We supply teaching and small research laboratories, which warm and mix solutions by the beaker and now watch a loose thermometer while they do it.
We need a heated magnetic stirrer with a probe stand that measures the liquid itself and holds it at a set temperature.

1. Volume and cost: 4,000 a year. Factory cost at most EUR 70 each, with tooling spread over the first three years.
2. Vessels: low-form glass beakers 50 to 105 mm in diameter and up to 145 mm tall, holding up to 1,000 mL. The largest weighs 1.3 kg full.
3. Stirring: stepless, up to at least 1,800 rpm in water.
4. Heating: one litre of water from 20 to 60 °C within 40 minutes. Liquid temperature can be set up to 90 °C and read on the front.
5. Faults: if a beaker boils dry, the probe is left in air or the control fails, the plate must never pass 330 °C. After a control failure the heat must stay off until someone resets it.
6. Probe stand: reaches the middle of every beaker above and moves clear for loading. Each adjustment, tightened by hand, holds 8 N along its travel. A 3 N sideways knock at the top must neither topple the unit nor bend the stand.
7. Size: body with its controls, cords unplugged and stand removed, within 260 x 200 mm. With the probe and its lead in place it must store under a shelf at 400 mm. Mass at most 2.5 kg.
8. Supply and safety: 220 V, stock detachable cord with an IEC 60320 C13 connector. IEC 61010-1 and IEC 61010-2-010 apply.
9. Cleaning: wiped with 70% ethanol. Whatever touches the sample must bear water and ethanol. Splashes on the plate must not reach live parts.

**Design reasoning**

**What the litre asks for**

A litre of water warmed by 40 K takes 4.19 x 40 = 168 kJ. Over 40 minutes that is 70 W into the water. An open beaker and a hot plate lose a good part of what they are given, so I take a 200 W element, 220² / 200 = 242 ohms. With 25 W for the motor the unit draws 225 / 220 = 1.0 A, which a 2 A fuse covers.

The largest beaker is 105 mm across. A plate 124 mm across at its rim leaves about 111 mm flat inside it. A full beaker loads the plate with 13 N; I design for 15 N.

**Field and heat through one plate**

The stirring magnets must sit close to the bar, but the heater wants the same space. The tidy layout puts the rotor inside a closed case. With the roof's underside at 99.2 mm above the bench and 1 mm of running gap, the magnets would end about 25 mm below the plate's surface, and a steel roof would short their field. I open the roof instead, with an 80 mm hole, and let the rotor stand up through it. The magnets then end 8.5 mm below the surface. The price is a case that is not spill-proof, which must still be put right (see 9).

This only works if the heater is thin. An aluminium casting with a tubular element inside would be about 12 mm thick. A flat mica element in a stack takes 6.2 mm from plate surface to underside, and needs no casting mould. From the top down:

- plate top, 0.8 mm stainless 304
- spreader, 1.2 mm aluminium, since stainless conducts heat poorly
- mica, element and mica, 0.5 mm each
- ceramic fibre pad, 2 mm, squeezed to 1.5
- pan, 1.2 mm stainless 304

None of these sheets is magnetic. Four 3 mm brass spacers on studs under the plate top set the squeeze, so the nuts can be tightened home without judgement. The rotor clears the pan by 2.3 mm.

The rotor has two samarium-cobalt magnets, 20 x 5 mm, with opposite poles up on a steel yoke. I estimate 3.3 N mm of coupling against 0.9 N mm of drag on the bar at 2,000 rpm. Eddy currents in the spreader should brake the rotor by about 5 N mm more. I therefore choose a 24 V motor that runs at 2,300 rpm unloaded and expect about 2,000 at work. A timer pulses it at 26 kHz, as the front knob's potentiometer says.

**A hot plate on a cool case**

Three steatite standoffs, 16.8 mm high, carry the pan above the roof. Their studs are 97 mm apart; warmed by 200 K that distance grows by 97 x 17e-6 x 200 = 0.33 mm. One stud sits in a round hole and the other two in radial slots, so the plate can grow. Ceramic also insulates electrically and the legs' nuts bear on paint, so the plate top has its own earth stud, as do the cover and the chassis.

There are three levels of control. The probe in the liquid switches the heater through a relay. A second thermistor under the plate lets the processor hold it below 250 °C when the probe reads air. If that fails, a cut-out touching the spreader opens at 290 °C and stays open until it is reset by hand.

**Sheet, moulds and the EUR 70**

Three years is 12,000 units. A set of press tools for the case at, say, EUR 40,000 would put over EUR 3 on each. I laser cut and bend cover and chassis from 0.8 mm DC01 and powder coat them, with one bend radius throughout. Sheet of 1.2 mm would add about 0.4 kg and nearly use up the mass limit. The plate top does need a draw tool, for its rim, skirt and flare; its corners are rounded to three thicknesses on the outer face. The four small lugs that take four of the case screws come to 16,000 a year and are stamped.

I mould only what needs shape: feet, controller case, keys, knob, rod socket, boss head, thumb knobs and probe holder. One mould makes both halves of the holder, and one makes all three keys. The controller case fits the 68 mm cut-out of IEC 61554. Element, motor, magnets, rocker switch, fused inlet, display, potentiometer and stir bar are bought.

**Holding the probe**

The tallest beaker's rim stands at 123 + 145 = 268 mm. With the boss head at 296 mm and the arm swung over the plate, the probe's collar ends at 283.5 mm, above the rim, and the tip hangs 22.5 mm above the plate, over the stir bar. Swung back, the arm lies behind the beaker. The plate's centre is 125 mm from the upright, and the 150 mm arm reaches it with its whole clamp bore still filled.

A 12 mm laboratory rod would take stock clamps but adds about 0.1 kg. An 8 mm rod bends only 0.2 mm at its top under 3 N, so I take that and accept a clamp of our own. Its weakest section is the 4.6 mm thread relief: 3 N x 207 mm / 9.6 mm³ = 65 MPa, about a third of the 190 MPa at which stainless 303 yields.

The roof is the softer part. Sheet of 0.8 mm bends readily across its plane, so a rod fixed to it alone would nod. I put a hexagon steel post between roof and floor under the rod. The moment at the roof, 3 x 225 = 675 N mm, becomes a side force of 675 / 90 = 7.5 N in the floor's own plane, where sheet is stiff. The post's own 4.6 mm relief sees 675 / 9.6 = 70 MPa, and its steel yields above 200.

Each clamp is an M4 thumbscrew in a moulded-in nut. At 0.45 N m it presses with about 450 / (0.2 x 4) = 560 N. Friction of 0.1 on one side alone then holds 56 N along the rod.

Against rolling, friction would hold a round arm with only 560 x 0.1 x 2 x 3 mm = 340 N mm, about 2.2 N at the probe's tip, 150 mm below the arm. The arm is therefore 6 mm square bar in a square bore. To tip it onto its edge under the screw takes 560 x 3 = 1,680 N mm, and 8 N at the tip gives 8 x 150 = 1,200.

**Putting it together**

The heater stack is built into the inverted plate top. Lugs, pins and earth studs are welded before coating. Motor, bracket and rotor go on the cover, then the plate on its standoffs and the rod socket on its post. Controller, speed board, switch, inlet and knob go into the chassis. The two halves are wired side by side, then the cover comes down, its pins entering the chassis lips, and five screws close it from below. Upright, boss head, arm and probe follow.

**Check against the brief**

1. Cost: not costed, so the EUR 70 isn't shown; parts, work and tooling have to be added up before release. Laser-cut sheet, the thin stack, shared moulds and bought units serve it.
2. Vessels: met; 111 mm flat for 105 mm, and the plate is designed for 15 N.
3. Speed: stepless by potentiometer; about 2,000 rpm expected; to be tested. If drag beats the coupling, the bar breaks loose and the user must return to zero to catch it.
4. Heating: 200 W against 70 W net; the 40 minutes are to be tested. The setting range, 0 to 100 °C, is met. Holding a full open litre at 90 °C isn't shown, as losses near boiling may take most of the power: they must be worked out, and the element enlarged if 200 W falls short.
5. Faults: cut-out at 290 °C with hand reset; the plate's peak is to be tested against 330 °C. Staying off is missed below 290 °C: a relay stuck closed heats a full beaker until it boils dry. The heater needs a second switch in series, worked by a circuit of its own, that opens when the relay, the processor or a sensor fails, even with the probe in air or the liquid held at its boiling point, and stays open until reset. How that circuit detects each failure is still to be worked out.
6. Stand: reach and moving clear met; the parked holder's front lies 57 mm behind the plate's middle, and the largest beaker takes 52.5. Height and arm length met by calculation, 56 N for 8 N. Swing missed: friction on both sides of the upright gives 560 x 0.1 x 2 x 4 mm = 450 N mm, which holds only 3.6 N at a probe 125 mm out. Before release the boss head must lock to the upright by shape, both with the probe over the plate's middle and with it parked, and bear 8 x 125 = 1,000 N mm. The two places lie only about 30 degrees apart, 2 mm round an 8 mm rod, so grooves for the M4 screw's end would run into each other; the lock's form is still to be worked out. Screwed home, the upright may face any way, so it must also be set to the angle that puts the locked probe over the plate's middle, and secured there against turning in its thread. The square arm can't roll. Bending met. Toppling needs roughly 20 N x 60 mm / 324 mm = 3.7 N; to be tested. The probe must be lifted out before the arm swings over a beaker, and that takes about 500 mm of headroom, so the unit can't be used under the storage shelf.
7. Size: met at 230 x 181 mm, about 350 mm high with the lead, and 2.0 kg.
8. Supply: met with a C14 inlet. Safety standards to be tested.
9. Cleaning: the sample touches only stainless 316 and PTFE, so that is met; wiping of the housing is to be tested. Splashes are missed, and this is the weak spot. The raised rim holds small ones and the skirt drips 24 mm outside the large roof opening, but only 3 mm outside the slots for two of the legs, and a large spill can run across the roof and in. A hood on the controller case shields the mains plugs behind it; the speed board, which also takes mains, has no such hood. A spill there could give a shock, so before release the board must get a cover that also reaches under the edge of the roof opening. How high it must stand over the board's parts, and where the leads to the switch, knob and motor leave it, has to be worked out; whether the floor drains a spilt litre before it rises to the board has to be tested. The model doesn't have the changes named under 5, 6 and 9 yet: its boss head is still held by friction, and it lacks the heater's second switch, the upright's set and secured angle and the speed board's cover.

design.py (build123d, millimetres) builds the pieces and their assembly, and ends with product, the parts list, where each made piece names the folder of its shop programs. Its other words: bodies: what moves as one, the first standing still; joins: how the copies of a body hold; joints: a tree, each at 0 in the pose drawn; after: joints that move first; holds_by: the pair that keeps a setting, or hand, or load; stops: copies that meet at the end of a range; followers: pushed along until they touch; springs: their two ends; order: each copy with the way it comes from, and how far; show: about six seconds of the product at work; set: formed after fitting; comes_out: pulls right out; carries: the load of its use; yearly: how many are made in a year; spec: the ratings, loads, sizes and flows of such a product; turn: leaves its place by turning; harnesses: wires and cables with their ends, holds and runs, cut to length. Part 1 of 2:

FILE: design.py
"""Heated magnetic stirrer, 1000 mL, with probe stand."""
from math import cos, radians, sin, tan

from build123d import *


UP = (Align.CENTER, Align.CENTER, Align.MIN)
DOWN = (Align.CENTER, Align.CENTER, Align.MAX)
CUT = Mode.SUBTRACT
CLEAR = {3: 3.4, 4: 4.5, 6: 6.6}  # clearance holes by thread
NUT_H = {3: 2.4, 4: 3.2}  # ISO 4032
DRAFT = 0.6

# Case
SHEET, BEND_R = 0.8, 1
CASE_W, CASE_D, TOP_Z, SIDE_Z = 230, 162, 100, 8
ROOF_Z = TOP_Z - SHEET
CHASSIS_W, PANEL_Y, CHASSIS_TOP, LIP, CORNER_RELIEF = 227, 77, 98.6, 11, 2.5
PIN_D, PIN_L, PIN_SLOT = 4, 8, (8, 4.6)  # pins under the roof hold both walls by their lips, with room for the paint
WALL_PINS = [(x, y) for x in (-100, 100) for y in (-70.5, 70.5)]
LIP_NOTCH = (28, 5)  # clears the stand's washer
TIES, TIE_SLOT, TIE_PITCH = [(30, -44), (-10, -36), (-50, 58)], (5, 2), 6  # cable ties go round bars in the floor
FOOT_H, FOOT_D, SOLE_D, FOOT_WEB = 9, 20.5, 16.5, 3.5
FLOOR_Z = FOOT_H + SHEET
FEET = [(x, y) for x in (-92, 92) for y in (-62, 62)]
LUG_T, LUG_R, LUG_W, LUG_LEG, LUG_HOLE, CASE_HOLE = 1.2, 1.2, 16, 16, 10, 5  # welded lugs that take the case screws
WELD_NUT_HOLE = 6  # for DIN 929 M4; the nut is drawn without its pilot
LUG_X, LUG_Y = CASE_W / 2 - SHEET, 32
CASE_SCREWS = [(s * (LUG_X - LUG_HOLE), y) for s in (-1, 1) for y in (-LUG_Y, LUG_Y)]
VENT, VENT_AT, VENT_PITCH, VENTS = (24, 3), (-90, 70), 7, 10  # slots in the rear wall

# Panels: x and z of each unit, and its cut-out
CONTROLLER_AT, CONTROLLER_CUT = (-51, 53.3), 68.2  # IEC 61554
KNOB_AT, POT_HOLE, POT_PEG, PEG_HOLE = (28.5, 54), 7.3, 8, 3
SWITCH_AT, SWITCH_CUT = (83, 54.5), (22.2, 30)  # for a 22 x 30 snap-in rocker
INLET_AT, INLET_CUT = (48, 62), (27.4, 31.4)  # fused IEC 60320 C14 inlet for a stock mains cord
JACK_AT, JACK_HOLE = (-2, 82), 6.3  # 3.5 mm probe socket
FLOOR_EARTH, ROOF_EARTH, EARTH_L = (15, 58), (-95, 38), 12  # earth studs
STUD_FLANGE, RING_T, LOCK_T = 0.8, 0.8, 0.5

# Hot plate
PLATE_X, PLATE_Z, PLATE_T = -35, 123, 0.8
PLATE_R, FLAT_R, RIM_W, RIM_H, SKIRT_H, FLARE = 62, 56, 3.2, 1.3, 7.5, 2
PRESS_R = 3 * PLATE_T
PACK_D, SPREADER_T, MICA_T, HEATER_D, HEATER_T, PAD_T, PAN_T = 121, 1.2, 0.5, 110, 0.5, 2, 1.2  # heater pack
PACK_SPACER_D, PACK_SPACER_L = 8, 3  # the pan is drawn up to its spacers, which squeezes the pad by a quarter
PACK_Z = PLATE_Z - PLATE_T
SPREADER_Z = PACK_Z - SPREADER_T
HEATER_Z = SPREADER_Z - MICA_T - HEATER_T
PAD_Z = HEATER_Z - MICA_T - PAD_T
PAN_Z = SPREADER_Z - PACK_SPACER_L - PAN_T
PACK_STUDS, PACK_STUD_L = [(x, y) for x in (-28, 28) for y in (28, -28)], 10  # welded under the plate top
PLATE_EARTH, PLATE_EARTH_L, PLATE_NUT_Z = (14, 48), 35, ROOF_Z - 2  # the plate top's earth stud, its nuts clear of the roof
FLANGE_HOLE, MICA_HOLE, CREEPAGE = 5, PACK_SPACER_D + 0.4, 3
BLOCK_Y, BLOCK, BLOCK_H, TAB_X, TAB_L = -36, (40, 9), 5.5, 13, 8  # the heater's terminal block
CUT_OUT_D, SHROUD_H, SHROUD_WALL = 8, 5, 1.2  # its cut-out touches the spreader, and its shrouds overlap the boots
TAB_Z, FLAG_W, BARREL_Z, BARREL_D, BOOT_NECK = HEATER_Z - BLOCK_H - TAB_L, 7.6, -1.4, 3.2, 6
BOOT = (FLAG_W + 2, BARREL_D + 2)
BLOCK_HOLE = (BLOCK[0] + 1, BLOCK[1] + 0.3)  # its sides keep the element from turning
HEATER_PLAY = 1.5  # the element keeps its creepage to the spacers wherever it lies in the pack
SENSOR_TURN, SENSOR_L, SENSOR_D, SENSOR_T = 55, 15, 4, 0.5  # ring-lug thermistor on the first pack stud
STANDOFF_R, STANDOFF_D, STANDOFF_H, STUD_L = 56, 8, PAN_Z - TOP_Z, 25
LEG_TURNS, LEG_SLOT_R, LEG_SLOT = (-60, 60, 180), 53, (16, CLEAR[3])
STANDOFFS = [(STANDOFF_R * sin(radians(a)), -STANDOFF_R * cos(radians(a))) for a in LEG_TURNS]
OPENING_D, LEAD_HOLE, LEAD_GRIP = 80, 5, 1.8
LEAD_HOLES = [(-5.5, -49), (5.5, -49), (-11.5, 52)]  # the third, for the plate's sensor

# Drive
BRACKET_T, BRACKET_SCREW, BRACKET_HOLE = 1.5, 51, 13.2
BRACKET_OUTLINE = [(58, 7), (30, 31), (-30, 31), (-58, 7), (-58, -7), (-30, -31), (30, -31), (58, -7)]
BRACKET_R = 4
CLIP_BORE, CLIP_D, CLIP_W, CLIP_T, CLIP_REACH = 3, 6, 9, 1, 11  # anchors the heater's leads
MOTOR_Z, MOTOR_D, MOTOR_L, MOTOR_SCREW, MOTOR_TAG = ROOF_Z - BRACKET_T, 36, 57, 12.5, 13  # size 555 motor
SHAFT_D, SHAFT_FLAT, SHAFT_L = 3.17, 1.2, 14
HUB_Z, HUB_D, HUB_H, HUB_BORE, SET_SCREW_Z = 101, 10, 7, 3.2, 3.5  # the hub is set on a 0.8 feeler over the motor's boss
SPIGOT_D, STAKE_D, STAKE_H = 6, 7.5, 0.6
YOKE_Z, YOKE_T, YOKE_W = HUB_Z + HUB_H, 1.5, 20
MAGNET_BORE, YOKE_HOLE = 3.2, 3.1  # close holes keep the rotor in balance
MAGNET_X, MAGNET_D, MAGNET_H, MAGNET_WEB = 14, 20, 5, 2.6  # about 3.3 N mm on the bar in a beaker
ROTOR_TURN = 10
BAR_D, BAR_L, BAR_RING = 7, 25, 7.8

# Controller, z out of the panel
BEZEL, BEZEL_H, FILM, FILM_T, FACE_T = 72, 3, 69.6, 0.25, 2
FACE_Z = BEZEL_H - FILM_T
SLEEVE, SLEEVE_IN, SLEEVE_L = 67.6, 63, 36
HOOD_L, HOOD_H = 56, 8  # the sleeve's roof runs on, and sheds spills behind the mains plugs
CATCH_Y, CATCH_W, CATCH_L, CATCH_SLOT = 18, 10, 21, 2  # panel catches
BARB, BARB_START, BARB_FALL = 1.8, 0.6, 0.5  # the barbs' slopes start within the panel and wedge it tight
RIB_AT, RIB_W, RIB_H, RIB_L = 29, 1.2, 0.28, 8  # crush ribs centre the sleeve in its cut-out
WINDOW_Y, WINDOW, FILTER, FILTER_T, DISPLAY, DISPLAY_H = 13.5, (36.5, 17.5), (42.5, 23.5), 0.75, (37.6, 19), 8
KEY_XS, KEY_Y, KEY, KEY_GAP, KEY_H, KEY_WALL, KEY_TRAVEL = (-15, 0, 15), -26.5, (11.5, 7.2), 0.4, 5, 1.5, 0.25
KEY_HOLE = (KEY[0] + 2 * KEY_GAP, KEY[1] + 2 * KEY_GAP)
LAMP_Y, LAMP_HOLE, LAMP_RING = -14, 3.3, 5
BOARD, BOARD_T, BOARD_HOLE, BOARD_Z, SPACER_L = 61, 1.6, 3.2, -7, 10  # boards
BOSSES, BOSS_D, PILOT = [(x, y) for x in (-26.5, 26.5) for y in (-26.5, 26.5)], 6.4, 2.3
NOTCH = (11, 38)
RELAY_Z = BOARD_Z - BOARD_T - SPACER_L
TACT_H, PLUNGER_D, PLUNGER_TOP, KEY_BORE = 3.5, 3.5, 9.5, 3.42  # caps press on 6 x 6 tactile switches

# Speed control
SPEED_AT, SPEED_BOARD, PILLAR_H = (48, 2), (90, 66), 12
PILLARS = [(x, y) for x in (-40.5, 40.5) for y in (-28.5, 28.5)]
POT_SHAFT, POT_L, POT_TEETH, POT_KNURL_L, POT_TURN = 6, 20, 18, 9, 150  # 6 mm split, knurled shaft
KNOB_GAP, KNOB_H, KNOB_SKIRT, KNOB_ROOT, KNOB_TIP, FLUTES = 3, 20, 25.5, 19.5, 18, 16
KNOB_SEAT, KNOB_GRIP = POT_L - SHEET - KNOB_GAP, 7

# Power switch, z out of the panel
ROCKER_TURN, ROCKER_PIVOT = 34, -1
ROCKER_TILT = ROCKER_TURN / 2
HEEL_Y, HEEL_H = 11, 3  # the rocker's heels stop on a ledge
LEDGE_Z = ROCKER_PIVOT - HEEL_Y * sin(radians(ROCKER_TILT)) - HEEL_H * cos(radians(ROCKER_TILT))
POLE_XS, BLADE, BLADE_T, BLADE_PLAY = (-5.5, 5.5), (6, 17), 0.6, 0.2  # each pole's contact blade lies in a chamber
CREST_Z, BLADE_SLOPE, BLADE_RUN = -13, 12, 7
BLADE_DROP = BLADE_RUN * tan(radians(BLADE_SLOPE))
STEM_D, STEM_L, STEM_BORE, CLICK_D, CLICK_L = 5.6, 10.5, 3.2, 3, 8  # a plunger in each of the rocker's stems clicks over the crest
CLICK_WIRE, CLICK_RATE, CLICK_FREE, CLICK_FITTED = 0.4, 1.2, 12, 9  # its coil spring
CLICK_CREST = ROCKER_PIVOT - CREST_Z
CLICK_REACH = (CLICK_CREST * cos(radians(BLADE_SLOPE)) - CLICK_D / 2) / cos(radians(ROCKER_TILT + BLADE_SLOPE)) + CLICK_D / 2
CLICK_Z, CLICK_STROKE = CLICK_L - CLICK_REACH, CLICK_REACH - CLICK_CREST

# Stand
ROD_X, ROD_Y, ROD_D, ROD_TOP, ROD_THREAD, ROD_STUD, RELIEF_D, RELIEF_L = 76, 57, 8, 324, 6, 9, 4.6, 2  # its M6 foot
SOCKET_STEPS = [(25.5, 3), (24, 9.5), (19, 16.5), (15, 23)]  # diameter and top of each step
SOCKET_NUT_AF, SOCKET_NUT_H = 10, 18  # DIN 6334 M6
WASHER_T, POST_AF, POST_STUD, POST_TAP, POST_TAP_DRILL = 2, 10, 10, 8, (3.3, 11)  # the post that takes the stand's moment to the floor
POST_L = ROOF_Z - WASHER_T - FLOOR_Z
ROD_Z = TOP_Z + SOCKET_NUT_H
ROD_L = ROD_TOP - ROD_Z
HEAD_Z, HEAD_D, HEAD_FRONT, HEAD_BACK, HEAD_WALL, BORE_PLAY = 296, 19, -12, 20, 3.4, 0.2
ROD_BORE = ROD_D + BORE_PLAY
NUT_SEATS = [Pos(0, y, 0) * Rot(a, 0, 30) for y, a in ((HEAD_FRONT + HEAD_WALL, -90), (HEAD_BACK - HEAD_WALL, 90))]  # moulded-in nuts
THUMB_D, THUMB_FACE, THUMB_H, THUMB_RIBS, THUMB_SCREW, THUMB_SUNK = 22, 19, 8, 12, 12, 3
ARM_OFFSET, ARM_W, ARM_L, ARM_GRIP, ARM_END = 9, 6, 150, 15, 140  # square, so that it can't roll
HOLDER, HOLDER_R, HOLDER_WALL, HOLDER_HOLE, LEAD_IN, PROBE_OFFSET = (58, 18, 9), 3, 1.5, 5.7, 1, 24
SEAM, ARM_SEAT, PEG_X, PEG_Y, PEG_D = 0.35, 6.1, 48, 3.3, 1.6
HOLDER_X = ARM_END - ARM_L + ARM_GRIP
PROBE_AT = (HOLDER_X - PROBE_OFFSET, ROD_Y + ARM_OFFSET, HEAD_Z + HOLDER[2] / 2)
COLLAR_D, COLLAR_H, COLLAR_CONE, NECK_D, NECK_L = 9.5, 19, 3, 5.4, 17
BANDS, BAND_DEPTH = [(9, 11.5), (13.3, 14.4), (16.2, 17.3)], 0.25
SHEATH_D, SHEATH_WALL, SHEATH_L, SHEATH_GRIP, TIP_H, TIP_D, TIP_PLUG = 4, 0.5, 149, 12, 1, 2.8, 2
SHEATH_Z = SHEATH_GRIP - NECK_L - SHEATH_L
GUARD_D, GUARD_WIRE, GUARD_L, GUARD_GRIP = 6, 0.7, 20, 6
GUARD_Z = COLLAR_H + COLLAR_CONE - GUARD_GRIP


def strip(points, radius, thickness, plane):
    """The section of a formed sheet: the points are its left face."""
    with BuildSketch(plane) as section:
        with BuildLine():
            FilletPolyline(*points, radius=radius)
            offset(amount=thickness, side=Side.RIGHT, kind=Kind.INTERSECTION)
        make_face()
    return section.sketch


def turned(*points):
    """A solid of revolution from (r, z) corners; a third number rounds that corner."""
    with BuildPart() as part:
        with BuildSketch(Plane.XZ) as section:
            Polygon(*[p[:2] for p in points], align=None)
            for r, z, radius in (p for p in points if len(p) == 3):
                fillet(section.vertices().sort_by_distance((r, z, 0))[0], radius)
        revolve()
    return part.part


def tube(outside, bore, length):
    with BuildPart() as part:
        Cylinder(outside / 2, length, align=UP)
        Hole(bore / 2)
    return part.part


def hexagon(flats, height, bore=0):
    with BuildPart() as part:
        with BuildSketch():
            RegularPolygon(flats / 2, 6, major_radius=False)
            if bore:
                Circle(bore / 2, mode=CUT)
        extrude(amount=height)
    return part.part


def front(x, z):
    return Plane((x, -PANEL_Y, z), (1, 0, 0), (0, -1, 0)).location


def rear(x, z):
    return Plane((x, PANEL_Y, z), (-1, 0, 0), (0, 1, 0)).location


# ---- Case

def cover_holes():
    with BuildSketch() as holes:
        with Locations((PLATE_X, 0)):
            Circle(OPENING_D / 2)
            with PolarLocations(LEG_SLOT_R, 2, LEG_TURNS[0] - 90, 240):
                SlotOverall(*LEG_SLOT)
            with Locations(STANDOFFS[2]):
                Circle(CLEAR[3] / 2)  # places the plate
            with Locations(*LEAD_HOLES):
                Circle(LEAD_HOLE / 2)
            with Locations((-BRACKET_SCREW, 0), (BRACKET_SCREW, 0), PLATE_EARTH):
                Circle(CLEAR[4] / 2)
        with Locations((ROD_X, ROD_Y)):
            Circle(CLEAR[6] / 2)
    return holes.sketch


def make_cover():
    x = CASE_W / 2
    with BuildPart() as part:
        extrude(strip([(-x, SIDE_Z), (-x, TOP_Z), (x, TOP_Z), (x, SIDE_Z)], BEND_R + SHEET, SHEET, Plane.XZ), CASE_D / 2, both=True)
        fillet(part.edges().filter_by(Axis.X).group_by(Axis.Z)[0], BEND_R)
        with BuildSketch(Plane.XY.offset(ROOF_Z)):
            add(cover_holes())
        extrude(amount=SHEET, mode=CUT)
    return part.part


def floor_holes():
    with BuildSketch() as holes:
        with Locations(*FEET):
            Circle(CLEAR[4] / 2)
        with Locations(*CASE_SCREWS, (ROD_X, ROD_Y)):
            Circle(CASE_HOLE / 2)
        with Locations(SPEED_AT), Locations(*PILLARS):
            Circle(CLEAR[3] / 2)
        with Locations(*TIES), GridLocations(0, TIE_PITCH, 1, 2):
            SlotOverall(*TIE_SLOT)
    return holes.sketch


def lip_holes():
    with BuildSketch() as holes:
        with Locations(*WALL_PINS):
            SlotOverall(*PIN_SLOT)
        with Locations((ROD_X, PANEL_Y - LIP)):
            RectangleRounded(LIP_NOTCH[0], 2 * LIP_NOTCH[1], 3)
    return holes.sketch


def make_chassis():
    x, y = CHASSIS_W / 2, PANEL_Y
    outside = [(y - LIP, CHASSIS_TOP), (y, CHASSIS_TOP), (y, FOOT_H), (-y, FOOT_H), (-y, CHASSIS_TOP), (LIP - y, CHASSIS_TOP)]
    flanged_wall = strip([(-x, y - LIP), (-x, y), (x, y), (x, y - LIP)], BEND_R + SHEET, SHEET, Plane.XY)
    with BuildPart() as part:
        extrude(strip(outside, BEND_R + SHEET, SHEET, Plane.YZ), x, both=True)
        with GridLocations(2 * x, 2 * y, 2, 2):
            Box(2 * CORNER_RELIEF, 2 * LIP, TOP_Z, align=UP, mode=CUT)
        with BuildSketch(Plane.XY.offset(FOOT_H + CORNER_RELIEF)):
            add([flanged_wall, flanged_wall.rotate(Axis.Z, 180)])
        extrude(amount=CHASSIS_TOP - FOOT_H - 2 * CORNER_RELIEF)
        with BuildSketch(Plane.XZ.offset(PANEL_Y)):
            with Locations(CONTROLLER_AT):
                Rectangle(CONTROLLER_CUT, CONTROLLER_CUT)
            with Locations(SWITCH_AT):
                Rectangle(*SWITCH_CUT)
            with Locations(KNOB_AT):
                Circle(POT_HOLE / 2)
                with Locations((-POT_PEG, 0)):
                    Circle(PEG_HOLE / 2)
        extrude(amount=-SHEET, mode=CUT)
        with BuildSketch(Plane.XZ.offset(-PANEL_Y)):
            with Locations(INLET_AT):
                Rectangle(*INLET_CUT)
            with Locations(JACK_AT):
                Circle(JACK_HOLE / 2)
            with Locations(*[(VENT_AT[0] + n * VENT_PITCH, VENT_AT[1]) for n in range(VENTS)]):
                SlotOverall(*VENT, rotation=90)
        extrude(amount=SHEET, mode=CUT)
        for z, holes in ((FLOOR_Z, floor_holes()), (CHASSIS_TOP, lip_holes())):
            with BuildSketch(Plane.XY.offset(z)):
                add(holes)
            extrude(amount=-SHEET, mode=CUT)
    return part.part


def make_wall_pin():
    r = PIN_D / 2
    return turned((0, 0), (r, 0), (r, PIN_D - PIN_L), (0.5, -PIN_L), (0, -PIN_L))


def make_lug():
    with BuildPart() as part:
        extrude(strip([(LUG_LEG, 0), (0, 0), (0, LUG_LEG)], LUG_R + LUG_T, LUG_T, Plane.XZ), LUG_W / 2, both=True)
        with Locations((LUG_HOLE, 0, 0)):
            Hole(WELD_NUT_HOLE / 2)
    return part.part


def make_foot():
    hole = CLEAR[4] / 2
    return turned((hole, FOOT_H), (FOOT_D / 2, FOOT_H), (SOLE_D / 2, 0, 1), (5, 0), (4.7, FOOT_H - FOOT_WEB), (hole, FOOT_H - FOOT_WEB))


# ---- Hot plate

def plate_top_profile():
    return [(0, 0), (FLAT_R, 0), (PLATE_R - RIM_W, RIM_H), (PLATE_R, RIM_H), (PLATE_R, -SKIRT_H), (PLATE_R + FLARE, -SKIRT_H - FLARE)]


def make_plate_top():
    with BuildPart() as part:
        revolve(strip(plate_top_profile(), PRESS_R, PLATE_T, Plane.XZ))
    return part.part


def disc(thickness, stud_hole, slot=None):
    """A layer of the heater pack, pierced for the plate top's studs and the terminal block."""
    with BuildPart() as part:
        with BuildSketch():
            Circle(PACK_D / 2)
            with Locations(*PACK_STUDS, PLATE_EARTH):
                Circle(stud_hole / 2, mode=CUT)
            if slot:
                with Locations((0, BLOCK_Y)):
                    SlotOverall(*slot, mode=CUT)
        extrude(amount=thickness)
    return part.part


def make_spreader():
    return disc(SPREADER_T, FLANGE_HOLE)


def make_upper_mica():
    with BuildPart() as part:
        add(disc(MICA_T, MICA_HOLE))
        with Locations((0, BLOCK_Y)):
            Hole(MICA_HOLE / 2)
    return part.part


def make_lower_mica():
    return disc(MICA_T, MICA_HOLE, BLOCK_HOLE)


def make_pad():
    return disc(PAD_T, MICA_HOLE, BLOCK_HOLE)


def make_pan():
    return disc(PAN_T, CLEAR[3], [size + 2 * CREEPAGE for size in BLOCK_HOLE])


def make_heater():
    with BuildPart() as part:
        Cylinder(HEATER_D / 2, HEATER_T, align=UP)
        with Locations(*PACK_STUDS, PLATE_EARTH):
            Hole(MICA_HOLE / 2 + CREEPAGE + HEATER_PLAY)
        with Locations((0, BLOCK_Y, HEATER_T)):
            Cylinder(CUT_OUT_D / 2, MICA_T, align=UP)
        with BuildSketch():
            with Locations((0, BLOCK_Y)):
                SlotOverall(*BLOCK)
        extrude(amount=-BLOCK_H)
        with BuildSketch(Plane.XY.offset(-BLOCK_H)):
            with Locations((-TAB_X, BLOCK_Y), (TAB_X, BLOCK_Y)):
                RectangleRounded(*[size + 2 * SHROUD_WALL for size in BOOT], 1 + SHROUD_WALL)
                RectangleRounded(*BOOT, 1, mode=CUT)
        extrude(amount=-SHROUD_H)
        with Locations((0, BLOCK_Y, -BLOCK_H)):
            Sphere(4)  # the cut-out's reset button
            with Locations((-TAB_X, 0), (TAB_X, 0)):
                Box(6.3, 0.8, TAB_L, align=DOWN)
    return part.part


def make_plate_sensor():
    with BuildPart() as part:
        with BuildSketch():
            Circle(3.5)
            Rectangle(SENSOR_L / 2, SENSOR_D - 1, align=(Align.MIN, Align.CENTER))
            Circle(1.6, mode=CUT)
        extrude(amount=-SENSOR_T)
        with BuildSketch(Plane.YZ.offset(SENSOR_L)):
            RectangleRounded(SENSOR_D, SENSOR_D, 1.5, align=(Align.CENTER, Align.MAX))
        extrude(amount=-9)
    return part.part


def make_flag_terminal():
    with BuildPart() as part:
        Box(FLAG_W, 2.8, 7, align=UP)
        with GridLocations(2.6, 2.4, 2, 2):
            Box(1, 0.6, 7, align=UP, mode=CUT)
        with Locations((0, 0, BARREL_Z)):
            Cylinder(BARREL_D / 2, FLAG_W, rotation=(0, 90, 0))
        Box(6.3, 0.74, 7, align=UP, mode=CUT)  # grips a 6.3 x 0.8 tab
    return part.part


def make_terminal_boot():
    """Covers a flag terminal up into the heater's shroud, and the start of its lead"""
    with BuildPart() as part:
        with BuildSketch(Plane.XY.offset(TAB_L)):
            RectangleRounded(*BOOT, 1)
        extrude(amount=BARREL_Z - TAB_L - BARREL_D / 2 - 1)
        with Locations(Location((FLAG_W / 2, 0, BARREL_Z), (0, -90, 0))):
            Cylinder(BARREL_D / 2 + 0.8, FLAG_W + BOOT_NECK, align=UP)
            Cylinder(BARREL_D / 2, FLAG_W + BOOT_NECK, align=UP, mode=CUT)
        Box(FLAG_W - 0.1, 2.7, TAB_L, align=UP, mode=CUT)
    return part.part


def make_grommet():
    """Closes round a lead and keeps it off the sheet's edge"""
    r, bore = LEAD_HOLE / 2, LEAD_GRIP / 2
    return turned((bore, 1), (r + 1, 1, 0.6), (r + 1, 0), (r, 0), (r, -SHEET), (r + 1, -SHEET), (r + 1, -SHEET - 1, 0.6), (bore, -SHEET - 1))


def make_cable_clip():
    with BuildPart() as part:
        with BuildSketch(Plane.XZ):
            with Locations((-CLIP_REACH, 0)):
                Rectangle(CLIP_REACH + CLIP_W / 2, CLIP_T, align=(Align.MIN, Align.MAX))
                with Locations((0, -CLIP_D / 2)):
                    Circle(CLIP_D / 2)
                    Circle(CLIP_BORE / 2, mode=CUT)
        extrude(amount=CLIP_W / 2, both=True)
        Hole(CLEAR[4] / 2)
    return part.part


def make_standoff():
    r, bore = STANDOFF_D / 2, CLEAR[3] / 2
    return turned((bore, 0), (r, 0, 0.5), (r, STANDOFF_H, 0.5), (2.5, STANDOFF_H), (2.5, STANDOFF_H - 1.2), (bore, STANDOFF_H - 1.2))


def weld_stud(d, length):
    """ISO 13918 PT."""
    r, flange = d / 2, d / 2 + 0.75
    return turned((0, 0), (flange, 0), (flange, -STUD_FLANGE), (r, -STUD_FLANGE), (r, -length), (0, -length))


# ---- Drive

def make_motor_bracket():
    with BuildPart() as part:
        with BuildSketch() as plan:
            Polygon(*BRACKET_OUTLINE, align=None)
            fillet(plan.vertices(), BRACKET_R)
            Circle(BRACKET_HOLE / 2, mode=CUT)
            for x, thread in ((MOTOR_SCREW, 3), (BRACKET_SCREW, 4)):
                with GridLocations(2 * x, 0, 2, 1):
                    Circle(CLEAR[thread] / 2, mode=CUT)
        extrude(amount=BRACKET_T)
    return part.part


def make_motor():
    r, bore = MOTOR_D / 2, SHAFT_D / 2 + 0.02
    with BuildPart() as part:
        add(turned((0, -10), (bore, -10), (bore, 2.5), (6.5, 2.5), (6.5, 0), (r, 0, 1), (r, -MOTOR_L), (6.5, -MOTOR_L),
                   (6.5, -MOTOR_L - 3), (0, -MOTOR_L - 3)))
        with GridLocations(2 * MOTOR_SCREW, 0, 2, 1):
            Hole(1.5, 6)  # M3
        with Locations((MOTOR_TAG, 0, -MOTOR_L), (-MOTOR_TAG, 0, -MOTOR_L)):
            Box(0.5, 2.8, 5, align=DOWN)
    return part.part


def make_motor_shaft():
    with BuildPart() as part:
        with Locations((0, 0, SHAFT_L)):
            Cylinder(SHAFT_D / 2, SHAFT_L + 10, align=DOWN)
            with Locations((0, -SHAFT_FLAT - 1)):
                Box(4, 2, 10, align=DOWN, mode=CUT)
    return part.part


def hub(staked):
    """The hub as staked over the yoke, or as turned, with the same volume."""
    r, bore, spigot, top = HUB_D / 2, HUB_BORE / 2, SPIGOT_D / 2, HUB_H + YOKE_T
    tail = STAKE_H * (STAKE_D**2 - HUB_BORE**2) / (SPIGOT_D**2 - HUB_BORE**2)
    head = [(spigot, top), (STAKE_D / 2, top), (STAKE_D / 2, top + STAKE_H), (bore, top + STAKE_H)]
    with BuildPart() as part:
        add(turned((bore, 0), (r, 0), (r, HUB_H), (spigot, HUB_H), *(head if staked else [(spigot, top + tail), (bore, top + tail)])))
        with BuildSketch(Plane.XZ):
            with Locations((0, SET_SCREW_Z)):
                Circle(1.5)  # M3
        extrude(amount=r, mode=CUT)
    return part.part


def make_hub():
    return hub(staked=True)


def make_yoke():
    with BuildPart() as part:
        with BuildSketch():
            SlotCenterToCenter(2 * MAGNET_X, YOKE_W)
            Circle(SPIGOT_D / 2 + 0.05, mode=CUT)
            with GridLocations(2 * MAGNET_X, 0, 2, 1):
                Circle(YOKE_HOLE / 2, mode=CUT)
        extrude(amount=YOKE_T)
    return part.part


def make_magnet():
    r, bore = MAGNET_D / 2, MAGNET_BORE / 2
    return turned((bore, 0), (r, 0), (r, MAGNET_H), (3.1, MAGNET_H), (3.1, MAGNET_WEB), (bore, MAGNET_WEB))


def make_stir_bar():
    with BuildPart() as part:
        Cylinder(BAR_D / 2, BAR_L, rotation=(0, 90, 0))
        fillet(part.edges().filter_by(GeomType.CIRCLE), 3)
        Cylinder(BAR_RING / 2, 1.5, rotation=(0, 90, 0))
    return part.part


# ---- Controller

def sleeve_room():
    """The hollow of the controller's case."""
    with BuildPart() as part:
        with BuildSketch(Plane.XY.offset(FACE_Z - FACE_T)):
            RectangleRounded(SLEEVE_IN, SLEEVE_IN, 1)
        extrude(amount=FACE_T - FACE_Z - HOOD_L, taper=-DRAFT)
    return part.part


def make_controller_case():
    x, tip = SLEEVE / 2, -BARB_START - BARB_FALL
    with BuildPart() as part:
        with BuildSketch():
            RectangleRounded(BEZEL, BEZEL, 1.5)
        extrude(amount=BEZEL_H)
        with BuildSketch(Plane.XY.offset(FACE_Z)):
            RectangleRounded(FILM + 0.4, FILM + 0.4, 1)
        extrude(amount=FILM_T, mode=CUT)
        with BuildSketch():
            RectangleRounded(SLEEVE, SLEEVE, 2)
        extrude(amount=-HOOD_L, taper=DRAFT)
        add(sleeve_room(), mode=CUT)
        with BuildSketch(Plane.YZ):
            Polygon((-x, -SLEEVE_L), (-x, -HOOD_L), (x - HOOD_H / 2, -HOOD_L), (x - HOOD_H, -SLEEVE_L), align=None)
        extrude(amount=x, both=True, mode=CUT)
        with BuildSketch(Plane.YZ):  # four catch arms, rooted at the rear
            with GridLocations(2 * CATCH_Y, 0, 2, 1):
                Rectangle(CATCH_W + 2 * CATCH_SLOT, CATCH_L, align=(Align.CENTER, Align.MAX))
                with Locations((0, -BARB_START)):
                    Rectangle(CATCH_W, CATCH_L, align=(Align.CENTER, Align.MAX), mode=CUT)
        extrude(amount=BEZEL / 2, both=True, mode=CUT)
        with BuildSketch(Plane.XZ.offset(CATCH_Y), Plane.XZ.offset(-CATCH_Y)):
            Polygon((x - 1, -BARB_START), (x - 1, -8), (x - 0.2, -8), (x + BARB, tip - 0.6), (x + BARB, tip), (x, -BARB_START), align=None)
            mirror(about=Plane.YZ)
        extrude(amount=CATCH_W / 2, both=True)
        with BuildSketch(*[plane.offset(side * RIB_AT) for plane in (Plane.XZ, Plane.YZ) for side in (-1, 1)]):
            Polygon((x - 1, 0), (x - 1, -RIB_L), (x - 0.2, -RIB_L), (x + RIB_H - 0.02, -1.5), (x + RIB_H, 0), align=None)
            mirror(about=Plane.YZ)
        extrude(amount=RIB_W / 2, both=True)
        with BuildSketch(Plane.XY.offset(BOARD_Z)):
            with Locations(*BOSSES):
                Circle(BOSS_D / 2)
        extrude(amount=FACE_Z - FACE_T - BOARD_Z, taper=-DRAFT)
        with Locations(*[(*p, BOARD_Z) for p in BOSSES]):
            Cylinder(PILOT / 2, FACE_Z - FACE_T - BOARD_Z, align=UP, mode=CUT)
        with BuildSketch(Plane.XY.offset(FACE_Z)):
            with Locations((0, WINDOW_Y)):
                Rectangle(FILTER[0] + 0.4, FILTER[1] + 0.4)  # the window's rebate
        extrude(amount=-FILTER_T, mode=CUT)
        with BuildSketch(Plane.XY.offset(FACE_Z)):
            with Locations((0, WINDOW_Y)):
                Rectangle(DISPLAY[0] + 0.8, DISPLAY[1] + 0.8)
            with Locations(*[(x, KEY_Y) for x in KEY_XS]):
                RectangleRounded(*KEY_HOLE, 0.8)
            with Locations(*[(x, LAMP_Y) for x in KEY_XS]):
                Circle(LAMP_HOLE / 2)
        extrude(amount=-FACE_T, mode=CUT)
    return part.part


def make_face_film():
    with BuildPart() as part:
        with BuildSketch():
            RectangleRounded(FILM, FILM, 1)
            with Locations((0, WINDOW_Y)):
                RectangleRounded(*WINDOW, 0.5, mode=CUT)
            with Locations(*[(x, KEY_Y) for x in KEY_XS]):
                RectangleRounded(*KEY_HOLE, 0.8, mode=CUT)
            with Locations(*[(x, LAMP_Y) for x in KEY_XS]):
                Circle(LAMP_RING / 2, mode=CUT)
        extrude(amount=FILM_T)
    return part.part


def make_window():
    with BuildPart() as part:
        with BuildSketch():
            RectangleRounded(*FILTER, 0.5)
        extrude(amount=FILTER_T)
    return part.part


def make_key():
    with BuildPart() as part:
        with BuildSketch():
            RectangleRounded(*KEY, 0.6)
        extrude(amount=KEY_H, taper=DRAFT)
        fillet(part.edges().group_by(Axis.Z)[-1], 0.4)
        with BuildSketch():  # ears behind the face keep the key in
            Rectangle(KEY[0] + 2.4, KEY[1] - 2)
        extrude(amount=1, taper=DRAFT)
        with BuildSketch():
            with GridLocations(7.2, 0, 2, 1):
                Rectangle(1.6, KEY[1] - 2 * KEY_WALL)
        extrude(amount=KEY_H - KEY_WALL, taper=1, mode=CUT)
        Cylinder(KEY_BORE / 2, KEY_H - KEY_WALL, align=UP, mode=CUT)
    return part.part


def board(size, holes, notch=None):
    with BuildPart() as part:
        with BuildSketch() as plan:
            Rectangle(*size)
            if notch:
                with Locations((-size[0] / 2, 0)):
                    Rectangle(2 * notch[0], notch[1], mode=CUT)
            fillet(plan.vertices(), 1)
            with Locations(*holes):
                Circle(BOARD_HOLE / 2, mode=CUT)
        extrude(amount=BOARD_T)
    return part.part


def make_display_board():
    return board((BOARD, BOARD), BOSSES)


def make_relay_board():
    return board((BOARD, BOARD), BOSSES, NOTCH)


def make_speed_board():
    return board(SPEED_BOARD, PILLARS)


def make_display():
    with BuildPart() as part:
        Box(*DISPLAY, DISPLAY_H, align=UP)
        with BuildSketch(Plane.XY.offset(DISPLAY_H)):
            with GridLocations(12.4, 0, 3, 1):
                with Locations((0.9, 6.4), (0, 0), (-0.9, -6.4)):
                    SlotOverall(5.4, 1.3)
                with Locations((-2.85, 3.2), (3.75, 3.2), (-3.75, -3.2), (2.85, -3.2)):
                    SlotOverall(5.4, 1.3, rotation=82)
                with Locations((4.7, -6.6)):
                    Circle(0.7)
        extrude(amount=-0.6, mode=CUT)
    return part.part


def make_lamp():
    top = BEZEL_H - BOARD_Z
    return turned((0, 0), (1.9, 0), (1.9, top - 4.2), (1.5, top - 4.2), (1.5, top, 1.4), (0, top))


def make_key_switch():
    with BuildPart() as part:
        Box(6, 6, TACT_H, align=UP)
        with Locations((0, 0, TACT_H)):
            Hole(PLUNGER_D / 2 + 0.05, 2 + KEY_TRAVEL)
    return part.part


def make_key_plunger():
    with BuildPart() as part:
        with Locations((0, 0, PLUNGER_TOP)):
            Cylinder(PLUNGER_D / 2, PLUNGER_TOP - TACT_H + 2, align=DOWN)
    return part.part


# ---- Panel parts

def knurl(outside):
    """The section of a potentiometer's knurled shaft."""
    with BuildSketch() as section:
        Polygon(*[Vector(outside / 2 - 0.3 * (n % 2), 0).rotate(Axis.Z, 180 * n / POT_TEETH) for n in range(2 * POT_TEETH)], align=None)
    return section.sketch


def make_knob():
    r, root, tip, hub_z = KNOB_SKIRT / 2, KNOB_ROOT / 2, KNOB_TIP / 2, KNOB_SEAT - KNOB_GRIP
    roof = KNOB_H - 2
    with BuildPart() as part:
        add(turned((r - 2, 0), (r, 0), (r - 0.1, 4, 0.5), (root, 6), (tip, KNOB_H - 1), (tip - 0.9, KNOB_H - 1),
                   (tip - 1, KNOB_H, 0.5), (0, KNOB_H), (0, hub_z), (4.6, hub_z), (4.8, roof), (tip - 2.4, roof), (root - 2.2, 4.5), (r - 2.1, 2.5)))
        with BuildSketch(Plane.XY.offset(hub_z)):  # its taper closes the split shaft's halves
            add(knurl(POT_SHAFT + 0.02))
        extrude(amount=KNOB_GRIP, taper=0.5, mode=CUT)
        with Locations((0, 0, roof)):
            Cylinder(1.2, roof - KNOB_SEAT, align=DOWN, mode=CUT)
        with PolarLocations(root + 0.4, FLUTES):
            with Locations(Location((0, 0, 6), (0, -3.3, 0))):
                Cylinder(0.9, KNOB_H, align=UP, mode=CUT)
        with Locations(Location((0, (r + root) / 2 + 0.4, 4.4), (-35, 0, 0))):  # pointer
            Box(0.8, 2.6, 2, align=UP, mode=CUT)
    return part.part


def make_potentiometer():
    with BuildPart() as part:
        Cylinder(8.5, 9, align=DOWN)
        Cylinder(3.5, 6.5, align=UP)  # M7 x 0.75
        with Locations((0, 0, 6.5)):
            Hole(POT_SHAFT / 2 + 0.03, 10.5)
        with Locations((-POT_PEG + 0.3, 0, 0)):
            Box(1.2, 2, 2, align=UP)
        with Locations((0, -8, -2)):
            Box(15, 8, 1.5, align=DOWN)
        with Locations(*[(x, -14, -2.5) for x in (-5, 0, 5)]):
            Box(2, 5, 0.5, align=DOWN)
    return part.part


def make_pot_shaft():
    with BuildPart() as part:
        with Locations((0, 0, POT_L - POT_KNURL_L)):
            Cylinder(POT_SHAFT / 2, POT_L - POT_KNURL_L + 4, align=DOWN)
        with BuildSketch(Plane.XY.offset(POT_L)):
            add(knurl(POT_SHAFT))
            Rectangle(1, POT_SHAFT, mode=CUT)
        extrude(amount=-POT_KNURL_L)
    return part.part


def snap_in(cut_out, depth):
    """The body of a snap-in unit behind the panel, with a catch above and below, whose slopes take panels to 1.2 thick, paint and all."""
    w, h = cut_out[0] - 0.3, cut_out[1] - 0.3
    with BuildPart() as part:
        Box(w, h, depth, align=DOWN)
        with BuildSketch(Plane.YZ):
            Polygon((h / 2, 0.1 - SHEET), (h / 2, -7), (h / 2 + 1.2, -SHEET - 0.4), align=None)
            mirror(about=Plane.YZ)
        extrude(amount=4, both=True)
    return part.part


def make_power_switch():
    with BuildPart() as part:
        Box(26, 32, 2.5, align=UP)
        chamfer(part.edges().group_by(Axis.Z)[-1], 0.8)
        add(snap_in(SWITCH_CUT, 18))
        with Locations((0, 0, 2.5)):
            Box(19.2, 25.4, 2.5 - LEDGE_Z, align=DOWN, mode=CUT)
        with BuildSketch():
            with Locations(*[(x, 0) for x in POLE_XS]):
                Rectangle(*[size + BLADE_PLAY for size in BLADE])
        extrude(amount=CREST_Z - BLADE_DROP - BLADE_T, mode=CUT)
        with Locations((0, 0, ROCKER_PIVOT)):
            Cylinder(1.05, 21, rotation=(0, 90, 0), mode=CUT)
        with Locations((0, 0, -18)):
            with GridLocations(11, 12, 2, 2):
                Box(0.8, 6.3, 9, align=DOWN)
    return part.part


def make_rocker():
    half, width, hollow_r, face = HEEL_Y, 18.4, 45, 6.5
    edge = face + half**2 / (2 * hollow_r)
    with BuildPart() as part:
        with BuildSketch(Plane.YZ):
            with BuildLine():
                ThreePointArc((-half + 1.5, edge), (0, face), (half - 1.5, edge))
                Polyline((half - 1.5, edge), (half + 1, 0), (half, -HEEL_H), (-half, -HEEL_H), (-half - 1, 0), (-half + 1.5, edge))
            make_face()
        extrude(amount=width / 2, both=True)
        Cylinder(1, 20.8, rotation=(0, 90, 0))
        with Locations(*[(1.6 * i, 1.6 * j, face + (1.6 * j) ** 2 / 66 - 0.1) for i in range(-5, 6) for j in range(-5, 6)]):
            Cone(0.65, 0.25, 0.4, align=UP)  # grip
        with Locations(*[(x, 0, -STEM_L) for x in POLE_XS]):
            Cylinder(STEM_D / 2, STEM_L - HEEL_H, align=UP)
            Cylinder(STEM_BORE / 2, STEM_L + CLICK_Z + CLICK_FITTED, align=UP, mode=CUT)
    return part.part


def make_rocker_spring():
    return tube(CLICK_D, CLICK_D - 2 * CLICK_WIRE, CLICK_FITTED)


def make_rocker_plunger():
    r = CLICK_D / 2
    with BuildPart() as part:
        Cylinder(r, CLICK_L - r, align=DOWN)
        with Locations((0, 0, r - CLICK_L)):
            Sphere(r)
    return part.part


def make_contact_blade():
    end = BLADE[1] / 2
    top = [(-end, -BLADE_DROP), (-BLADE_RUN, -BLADE_DROP), (0, 0), (BLADE_RUN, -BLADE_DROP), (end, -BLADE_DROP)]
    with BuildPart() as part:
        extrude(strip(top, 2 * BLADE_T, BLADE_T, Plane.YZ), BLADE[0] / 2, both=True)
    return part.part


def inlet_pins():
    """Live, neutral and earth, seen from outside (IEC 60320 C14)."""
    return [(-7, 3), (7, 3), (0, 7)]

def make_inlet():
    with BuildPart() as part:
        Box(30.5, 34.5, 2.5, align=UP)
        add(snap_in(INLET_CUT, 20))
        with BuildSketch(Plane.XY.offset(2.5)):
            Polygon((-12.2, -3), (12.2, -3), (12.2, 8.5), (7.5, 13.3), (-7.5, 13.3), (-12.2, 8.5), align=None)
        extrude(amount=-18, mode=CUT)
        for (x, y), length in zip(inlet_pins(), (13, 13, 16)):
            with Locations((x, y, -15.5)):
                Box(2, 4, length, align=UP)
            with Locations((x, y, -20)):
                Box(0.8, 4.8, 8, align=DOWN)
        with Locations((0, -10, 2.5)):
            Box(24, 9, 0.8, align=UP)  # fuse drawer
    return part.part


def make_probe_socket():
    with BuildPart() as part:
        Box(9, 9, 12, align=DOWN)
        Cylinder(3, 4.5, align=UP)  # M6 x 0.5
        with Locations((0, 0, 4.5)):
            Hole(1.8, 15)
        with Locations((-2.5, 0, -12), (2.5, 0, -12)):
            Box(2, 0.4, 4, align=DOWN)
    return part.part


# ---- Stand

def make_socket_nut():
    return hexagon(SOCKET_NUT_AF, SOCKET_NUT_H, ROD_THREAD)


def make_rod_socket():
    (d0, h0), (d1, h1), (d2, h2), (d3, h3) = SOCKET_STEPS
    bore = ROD_BORE / 2
    with BuildPart() as part:
        add(turned((0, 0), (7.2, 0), (7.4, h1 - 2.5), (d1 / 2 - 3, h1 - 2.5), (d0 / 2 - 2.8, 0), (d0 / 2, 0), (d0 / 2 - 0.05, h0, 0.4),
                   (d1 / 2, h0), (d1 / 2 - 0.4, h1, 2), (d2 / 2, h1), (d2 / 2 - 0.3, h2, 1.6), (d3 / 2, h2), (d3 / 2 - 0.3, h3, 0.8),
                   (bore + 0.05, h3), (bore, SOCKET_NUT_H), (0, SOCKET_NUT_H)))
        add(hexagon(SOCKET_NUT_AF, SOCKET_NUT_H), mode=CUT)
    return part.part


def make_upright():
    r, m, relief = ROD_D / 2, ROD_THREAD / 2, RELIEF_D / 2
    return turned((0, -ROD_STUD), (m - 0.7, -ROD_STUD), (m, 0.7 - ROD_STUD), (m, -RELIEF_L), (relief, -RELIEF_L), (relief, 0), (r, 0),
                  (r, ROD_L - 2.5), (r - 1.5, ROD_L), (0, ROD_L))


def make_rod_post():
    m, relief, top = ROD_THREAD / 2, RELIEF_D / 2, POST_L + POST_STUD
    with BuildPart() as part:
        add(hexagon(POST_AF, POST_L))
        add(turned((0, POST_L), (relief, POST_L), (relief, POST_L + RELIEF_L), (m, POST_L + RELIEF_L), (m, top - 0.7), (m - 0.7, top), (0, top)))
        Cylinder(2, POST_TAP, align=UP, mode=CUT)  # M4
        Cylinder(POST_TAP_DRILL[0] / 2, POST_TAP_DRILL[1], align=UP, mode=CUT)
    return part.part


def make_boss_head():
    with BuildPart() as part:
        with BuildSketch(Plane.XZ.offset(-HEAD_FRONT)):
            Circle(HEAD_D / 2)
        extrude(amount=HEAD_FRONT - HEAD_BACK)
        with BuildSketch(Plane.XY.offset(HEAD_D / 2)):  # drafted one way, so that the rod bears along the whole bore
            Circle(ROD_BORE / 2)
        extrude(amount=-HEAD_D, taper=-DRAFT, mode=CUT)
        with Locations((0, ARM_OFFSET, 0)):
            Box(2 * HEAD_D, ARM_W + BORE_PLAY, ARM_W + BORE_PLAY, mode=CUT)
        for seat in NUT_SEATS:
            add(seat * hexagon(7, NUT_H[4]), mode=CUT)
        with Locations(*NUT_SEATS):
            Cylinder(CLEAR[4] / 2, HEAD_WALL, align=DOWN, mode=CUT)
            Cylinder(2, 2 * NUT_H[4], align=UP, mode=CUT)  # M4
    return part.part


def make_thumb_knob():
    r, face = THUMB_D / 2, THUMB_FACE / 2
    with BuildPart() as part:
        add(turned((0, 0), (5.8, 0), (6, THUMB_H - 2.5), (face - 1.5, THUMB_H - 2.5), (r - 2, 0), (r, 0), (r - 0.1, 2), (face, THUMB_H - 0.5, 0.6),
                   (face - 4, THUMB_H), (0, THUMB_H)))
        with PolarLocations(r - 0.7, THUMB_RIBS):
            add(turned((0, 0), (1, 0), (0.9, 5, 0.8), (0, 5)))
        with Locations((0, 0, THUMB_SUNK)):
            add(make_thumb_screw(), mode=CUT)
    return part.part


def make_arm():
    with BuildPart() as part:
        Box(ARM_W, ARM_W, ARM_L, align=UP)
        for end in (0, -1):
            chamfer(part.edges().group_by(Axis.Z)[end], 0.6)
    return part.part


def make_probe_holder():
    """One of two like halves; z = 0 is the seam."""
    length, width, height = HOLDER
    with BuildPart() as part:
        with BuildSketch():
            with Locations((-length / 2, 0)):
                RectangleRounded(length, width, HOLDER_R)
        extrude(amount=height / 2, taper=1)
        chamfer(part.edges().group_by(Axis.Z)[0], SEAM)
        with BuildSketch():  # hollow, with the arm's trough and three bosses
            with Locations((-length / 2, 0)):
                RectangleRounded(length - 2 * HOLDER_WALL, width - 2 * HOLDER_WALL, HOLDER_R - HOLDER_WALL)
            Rectangle(2 * (ARM_GRIP + HOLDER_WALL), ARM_W + 2 * HOLDER_WALL, mode=CUT)
            with Locations((-PROBE_OFFSET, 0)):
                Circle(HOLDER_HOLE / 2 + HOLDER_WALL, mode=CUT)
            with Locations((-PEG_X, PEG_Y), (-PEG_X, -PEG_Y)):
                Circle(PEG_D / 2 + 1, mode=CUT)
        extrude(amount=height / 2 - HOLDER_WALL, mode=CUT)
        with Locations((-PEG_X, PEG_Y)):
            Cylinder(PEG_D / 2, 2, align=DOWN)
        with Locations((-PEG_X, -PEG_Y)):
            Cylinder(PEG_D / 2 + 0.05, 2.5, align=UP, mode=CUT)
        with Locations((-PROBE_OFFSET, 0)):
            Cylinder(HOLDER_HOLE / 2, height, mode=CUT)
        chamfer(part.faces().sort_by(Axis.Z)[-1].inner_wires()[0].edges(), LEAD_IN)  # leads the probe's neck in
        with BuildSketch(Plane.YZ):
            Rectangle(ARM_SEAT, ARM_SEAT)
        extrude(amount=-ARM_GRIP, mode=CUT)
    return part.part


def make_probe_collar():
    r, neck, top, seat, bore = COLLAR_D / 2, NECK_D / 2, COLLAR_H + COLLAR_CONE, SHEATH_GRIP - NECK_L, SHEATH_D / 2 - SHEATH_WALL
    bands = [p for a, b in BANDS for p in ((r, a), (r - BAND_DEPTH, a), (r - BAND_DEPTH, b), (r, b))]
    return turned((SHEATH_D / 2, -NECK_L), (neck, -NECK_L), (neck, 0), (r, 0), *bands, (r, COLLAR_H), (GUARD_D / 2 + 0.5, top), (GUARD_D / 2, top),
                  (GUARD_D / 2, GUARD_Z), (bore, GUARD_Z), (bore, seat), (SHEATH_D / 2, seat))


def make_sheath():
    return tube(SHEATH_D, SHEATH_D - 2 * SHEATH_WALL, SHEATH_L)


def make_probe_tip():
    r, plug = SHEATH_D / 2, TIP_D / 2
    return turned((0, -TIP_H), (r - 0.7, -TIP_H), (r, 0.7 - TIP_H), (r, 0), (plug, 0), (plug, TIP_PLUG), (0, TIP_PLUG))


def make_sensor():
    """Thermistor, sleeved leads and the start of its cable"""
    seat = GUARD_Z - SHEATH_Z - TIP_PLUG
    return turned((0, 0), (1.4, 0), (1.4, 8), (1.1, 9), (1.1, seat - 12), (1.3, seat - 11), (1.3, seat + GUARD_L), (0, seat + GUARD_L))


def make_guard_spring():
    return tube(GUARD_D, GUARD_D - 2 * GUARD_WIRE, GUARD_L)


# ---- Standard parts

def screw(d, length, head_d, head_h):
    with BuildPart() as part:
        add(turned((0, -length), (d / 2 - 0.12 * d, -length), (d / 2, 0.12 * d - length), (d / 2, 0), (head_d / 2, 0),
                   (head_d / 2, head_h, 0.6 * head_h), (0, head_h)))
        with BuildSketch(Plane.XY.offset(head_h)):
            Rectangle(d, d / 4)
            Rectangle(d / 4, d)
        extrude(amount=-0.6 * head_h, mode=CUT)
    return part.part


def make_set_screw():
    with BuildPart() as part:
        add(turned((0, -4), (1, -4), (1.5, -3.5), (1.5, 0), (0, 0)))
        with Locations((0, 0, -1.5)):
            add(hexagon(1.5, 1.5), mode=CUT)
    return part.part


def lock_nut(flats, height, bore, collar):
    with BuildPart() as part:
        add(hexagon(flats, height, bore))
        with Locations((0, 0, height)):
            add(tube(flats - 0.4, bore, collar))
    return part.part


def make_thumb_screw():
    with BuildPart() as part:
        add(hexagon(7, 2.8))
        Cylinder(2, THUMB_SCREW, align=DOWN)
    return part.part


# ---- Places

FLIP = Rot(180, 0, 0)
AXIS = Pos(PLATE_X, 0, 0)
ROTOR = AXIS * Rot(0, 0, ROTOR_TURN)
FLAGS = [AXIS * Pos(x, BLOCK_Y, TAB_Z) for x in (-TAB_X, TAB_X)]
PLATE_SENSOR = AXIS * Pos(*PACK_STUDS[0], PAN_Z) * Rot(0, 0, SENSOR_TURN)
PACK_WASHERS = [AXIS * Pos(*p, PAN_Z - (SENSOR_T if p == PACK_STUDS[0] else 0)) * FLIP for p in PACK_STUDS]
CLIP = AXIS * Pos(-BRACKET_SCREW, 0, MOTOR_Z)
MAGNETS = [ROTOR * Pos(x, 0, YOKE_Z + YOKE_T) for x in (-MAGNET_X, MAGNET_X)]
CONTROLLER = front(*CONTROLLER_AT)
POT = front(*KNOB_AT) * Pos(0, 0, -SHEET)
SWITCH = front(*SWITCH_AT)
ROCKER_ON = SWITCH * Pos(0, 0, ROCKER_PIVOT) * Rot(-ROCKER_TILT, 0, 0)
CLICKS = [ROCKER_ON * Pos(x, 0, CLICK_Z) for x in POLE_XS]
INLET = rear(*INLET_AT)
JACK = rear(*JACK_AT) * Pos(0, 0, -SHEET)
SPEED = Pos(*SPEED_AT, FLOOR_Z + PILLAR_H)
ROD = Pos(ROD_X, ROD_Y, 0)
HEAD = ROD * Pos(0, 0, HEAD_Z)
THUMBS = [HEAD * Rot(90, 0, 0) * Pos(0, 0, ROD_D / 2 + THUMB_SCREW), HEAD * Rot(-90, 0, 0) * Pos(0, 0, ARM_OFFSET + ARM_W / 2 + THUMB_SCREW)]
PROBE = Pos(*PROBE_AT)
KEYS = [CONTROLLER * Pos(x, KEY_Y, BOARD_Z) for x in KEY_XS]
LUGS = [Rot(0, 0, a) * Pos(-LUG_X, y, FLOOR_Z) for a in (0, 180) for y in (-LUG_Y, LUG_Y)]
EARTHS = [Pos(*FLOOR_EARTH, FLOOR_Z), Pos(*ROOF_EARTH, ROOF_Z) * FLIP]
EARTH_RING_Z, PLATE_RING_Z = STUD_FLANGE + NUT_H[4] + LOCK_T, PLATE_NUT_Z - NUT_H[3] - LOCK_T
KEY_UP = Pos(0, 0, PLUNGER_TOP + KEY_WALL - KEY_H)

if __name__ == "__main__":
    nut3, nut4 = hexagon(5.5, NUT_H[3], 3), hexagon(7, NUT_H[4], 4)
    screw3, screw4, key = screw(3, 6, 5.6, 2.4), screw(4, 10, 8, 3.1), make_key()
    washer3, wave3, lock_nut4 = tube(6, 3.2, LOCK_T), tube(7, 3.2, LOCK_T), lock_nut(7, NUT_H[4], 4, 1.8)
    assembly = Compound(children=[
        make_chassis(),  # Chassis-1
        make_cover(),  # Cover-1
        *[place * make_lug() for place in LUGS],  # Lug
        *[place * Pos(LUG_HOLE, 0, LUG_T) * hexagon(9, 3.5, 4) for place in LUGS],  # Weld nut
        *[Pos(*p, ROOF_Z) * make_wall_pin() for p in WALL_PINS],  # Wall pin
        *[Pos(*p, FOOT_H) * FLIP * screw(4, 6, 8, 3.1) for p in CASE_SCREWS + [(ROD_X, ROD_Y)]],  # Case screw
        *[Pos(*p) * make_foot() for p in FEET],  # Foot
        *[Pos(*p, FOOT_H - FOOT_WEB) * FLIP * screw4 for p in FEET],  # Foot screw
        *[Pos(*p, FLOOR_Z) * lock_nut4 for p in FEET],  # Foot nut
        *[place * FLIP * weld_stud(4, EARTH_L) for place in EARTHS],  # Earth stud
        *[place * Pos(0, 0, EARTH_RING_Z - LOCK_T) * tube(8, 4.3, LOCK_T) for place in EARTHS],  # Earth lock washer
        *[place * Pos(0, 0, z) * nut4 for place in EARTHS for z in (STUD_FLANGE, EARTH_RING_Z + RING_T)],  # Earth nut
        *[AXIS * Pos(*p, TOP_Z) * make_grommet() for p in LEAD_HOLES],  # Grommet
        AXIS * Pos(0, 0, PLATE_Z) * make_plate_top(),  # Plate top-1
        *[AXIS * Pos(*p, PACK_Z) * weld_stud(3, PACK_STUD_L) for p in PACK_STUDS],  # Pack stud
        AXIS * Pos(*PLATE_EARTH, PACK_Z) * weld_stud(3, PLATE_EARTH_L),  # Plate earth stud-1
        AXIS * Pos(0, 0, SPREADER_Z) * make_spreader(),  # Spreader-1
        *[AXIS * Pos(*p, PAN_Z + PAN_T) * tube(PACK_SPACER_D, 3.2, PACK_SPACER_L) for p in PACK_STUDS],  # Pack spacer
        AXIS * Pos(0, 0, HEATER_Z + HEATER_T) * make_upper_mica(),  # Upper mica-1
        AXIS * Pos(0, 0, HEATER_Z) * make_heater(),  # Heater-1
        *[place * make_flag_terminal() for place in FLAGS],  # Flag terminal
        *[place * make_terminal_boot() for place in FLAGS],  # Terminal boot
        AXIS * Pos(0, 0, HEATER_Z - MICA_T) * make_lower_mica(),  # Lower mica-1
        AXIS * Pos(0, 0, PAD_Z) * make_pad(),  # Pad-1
        AXIS * Pos(0, 0, PAN_Z) * make_pan(),  # Pan-1
        PLATE_SENSOR * make_plate_sensor(),  # Plate sensor-1
        *[place * wave3 for place in PACK_WASHERS],  # Pack spring washer
        *[place * Pos(0, 0, LOCK_T) * nut3 for place in PACK_WASHERS],  # Pack nut
        *[AXIS * Pos(*p, PAN_Z) * weld_stud(3, STUD_L) for p in STANDOFFS],  # Plate stud
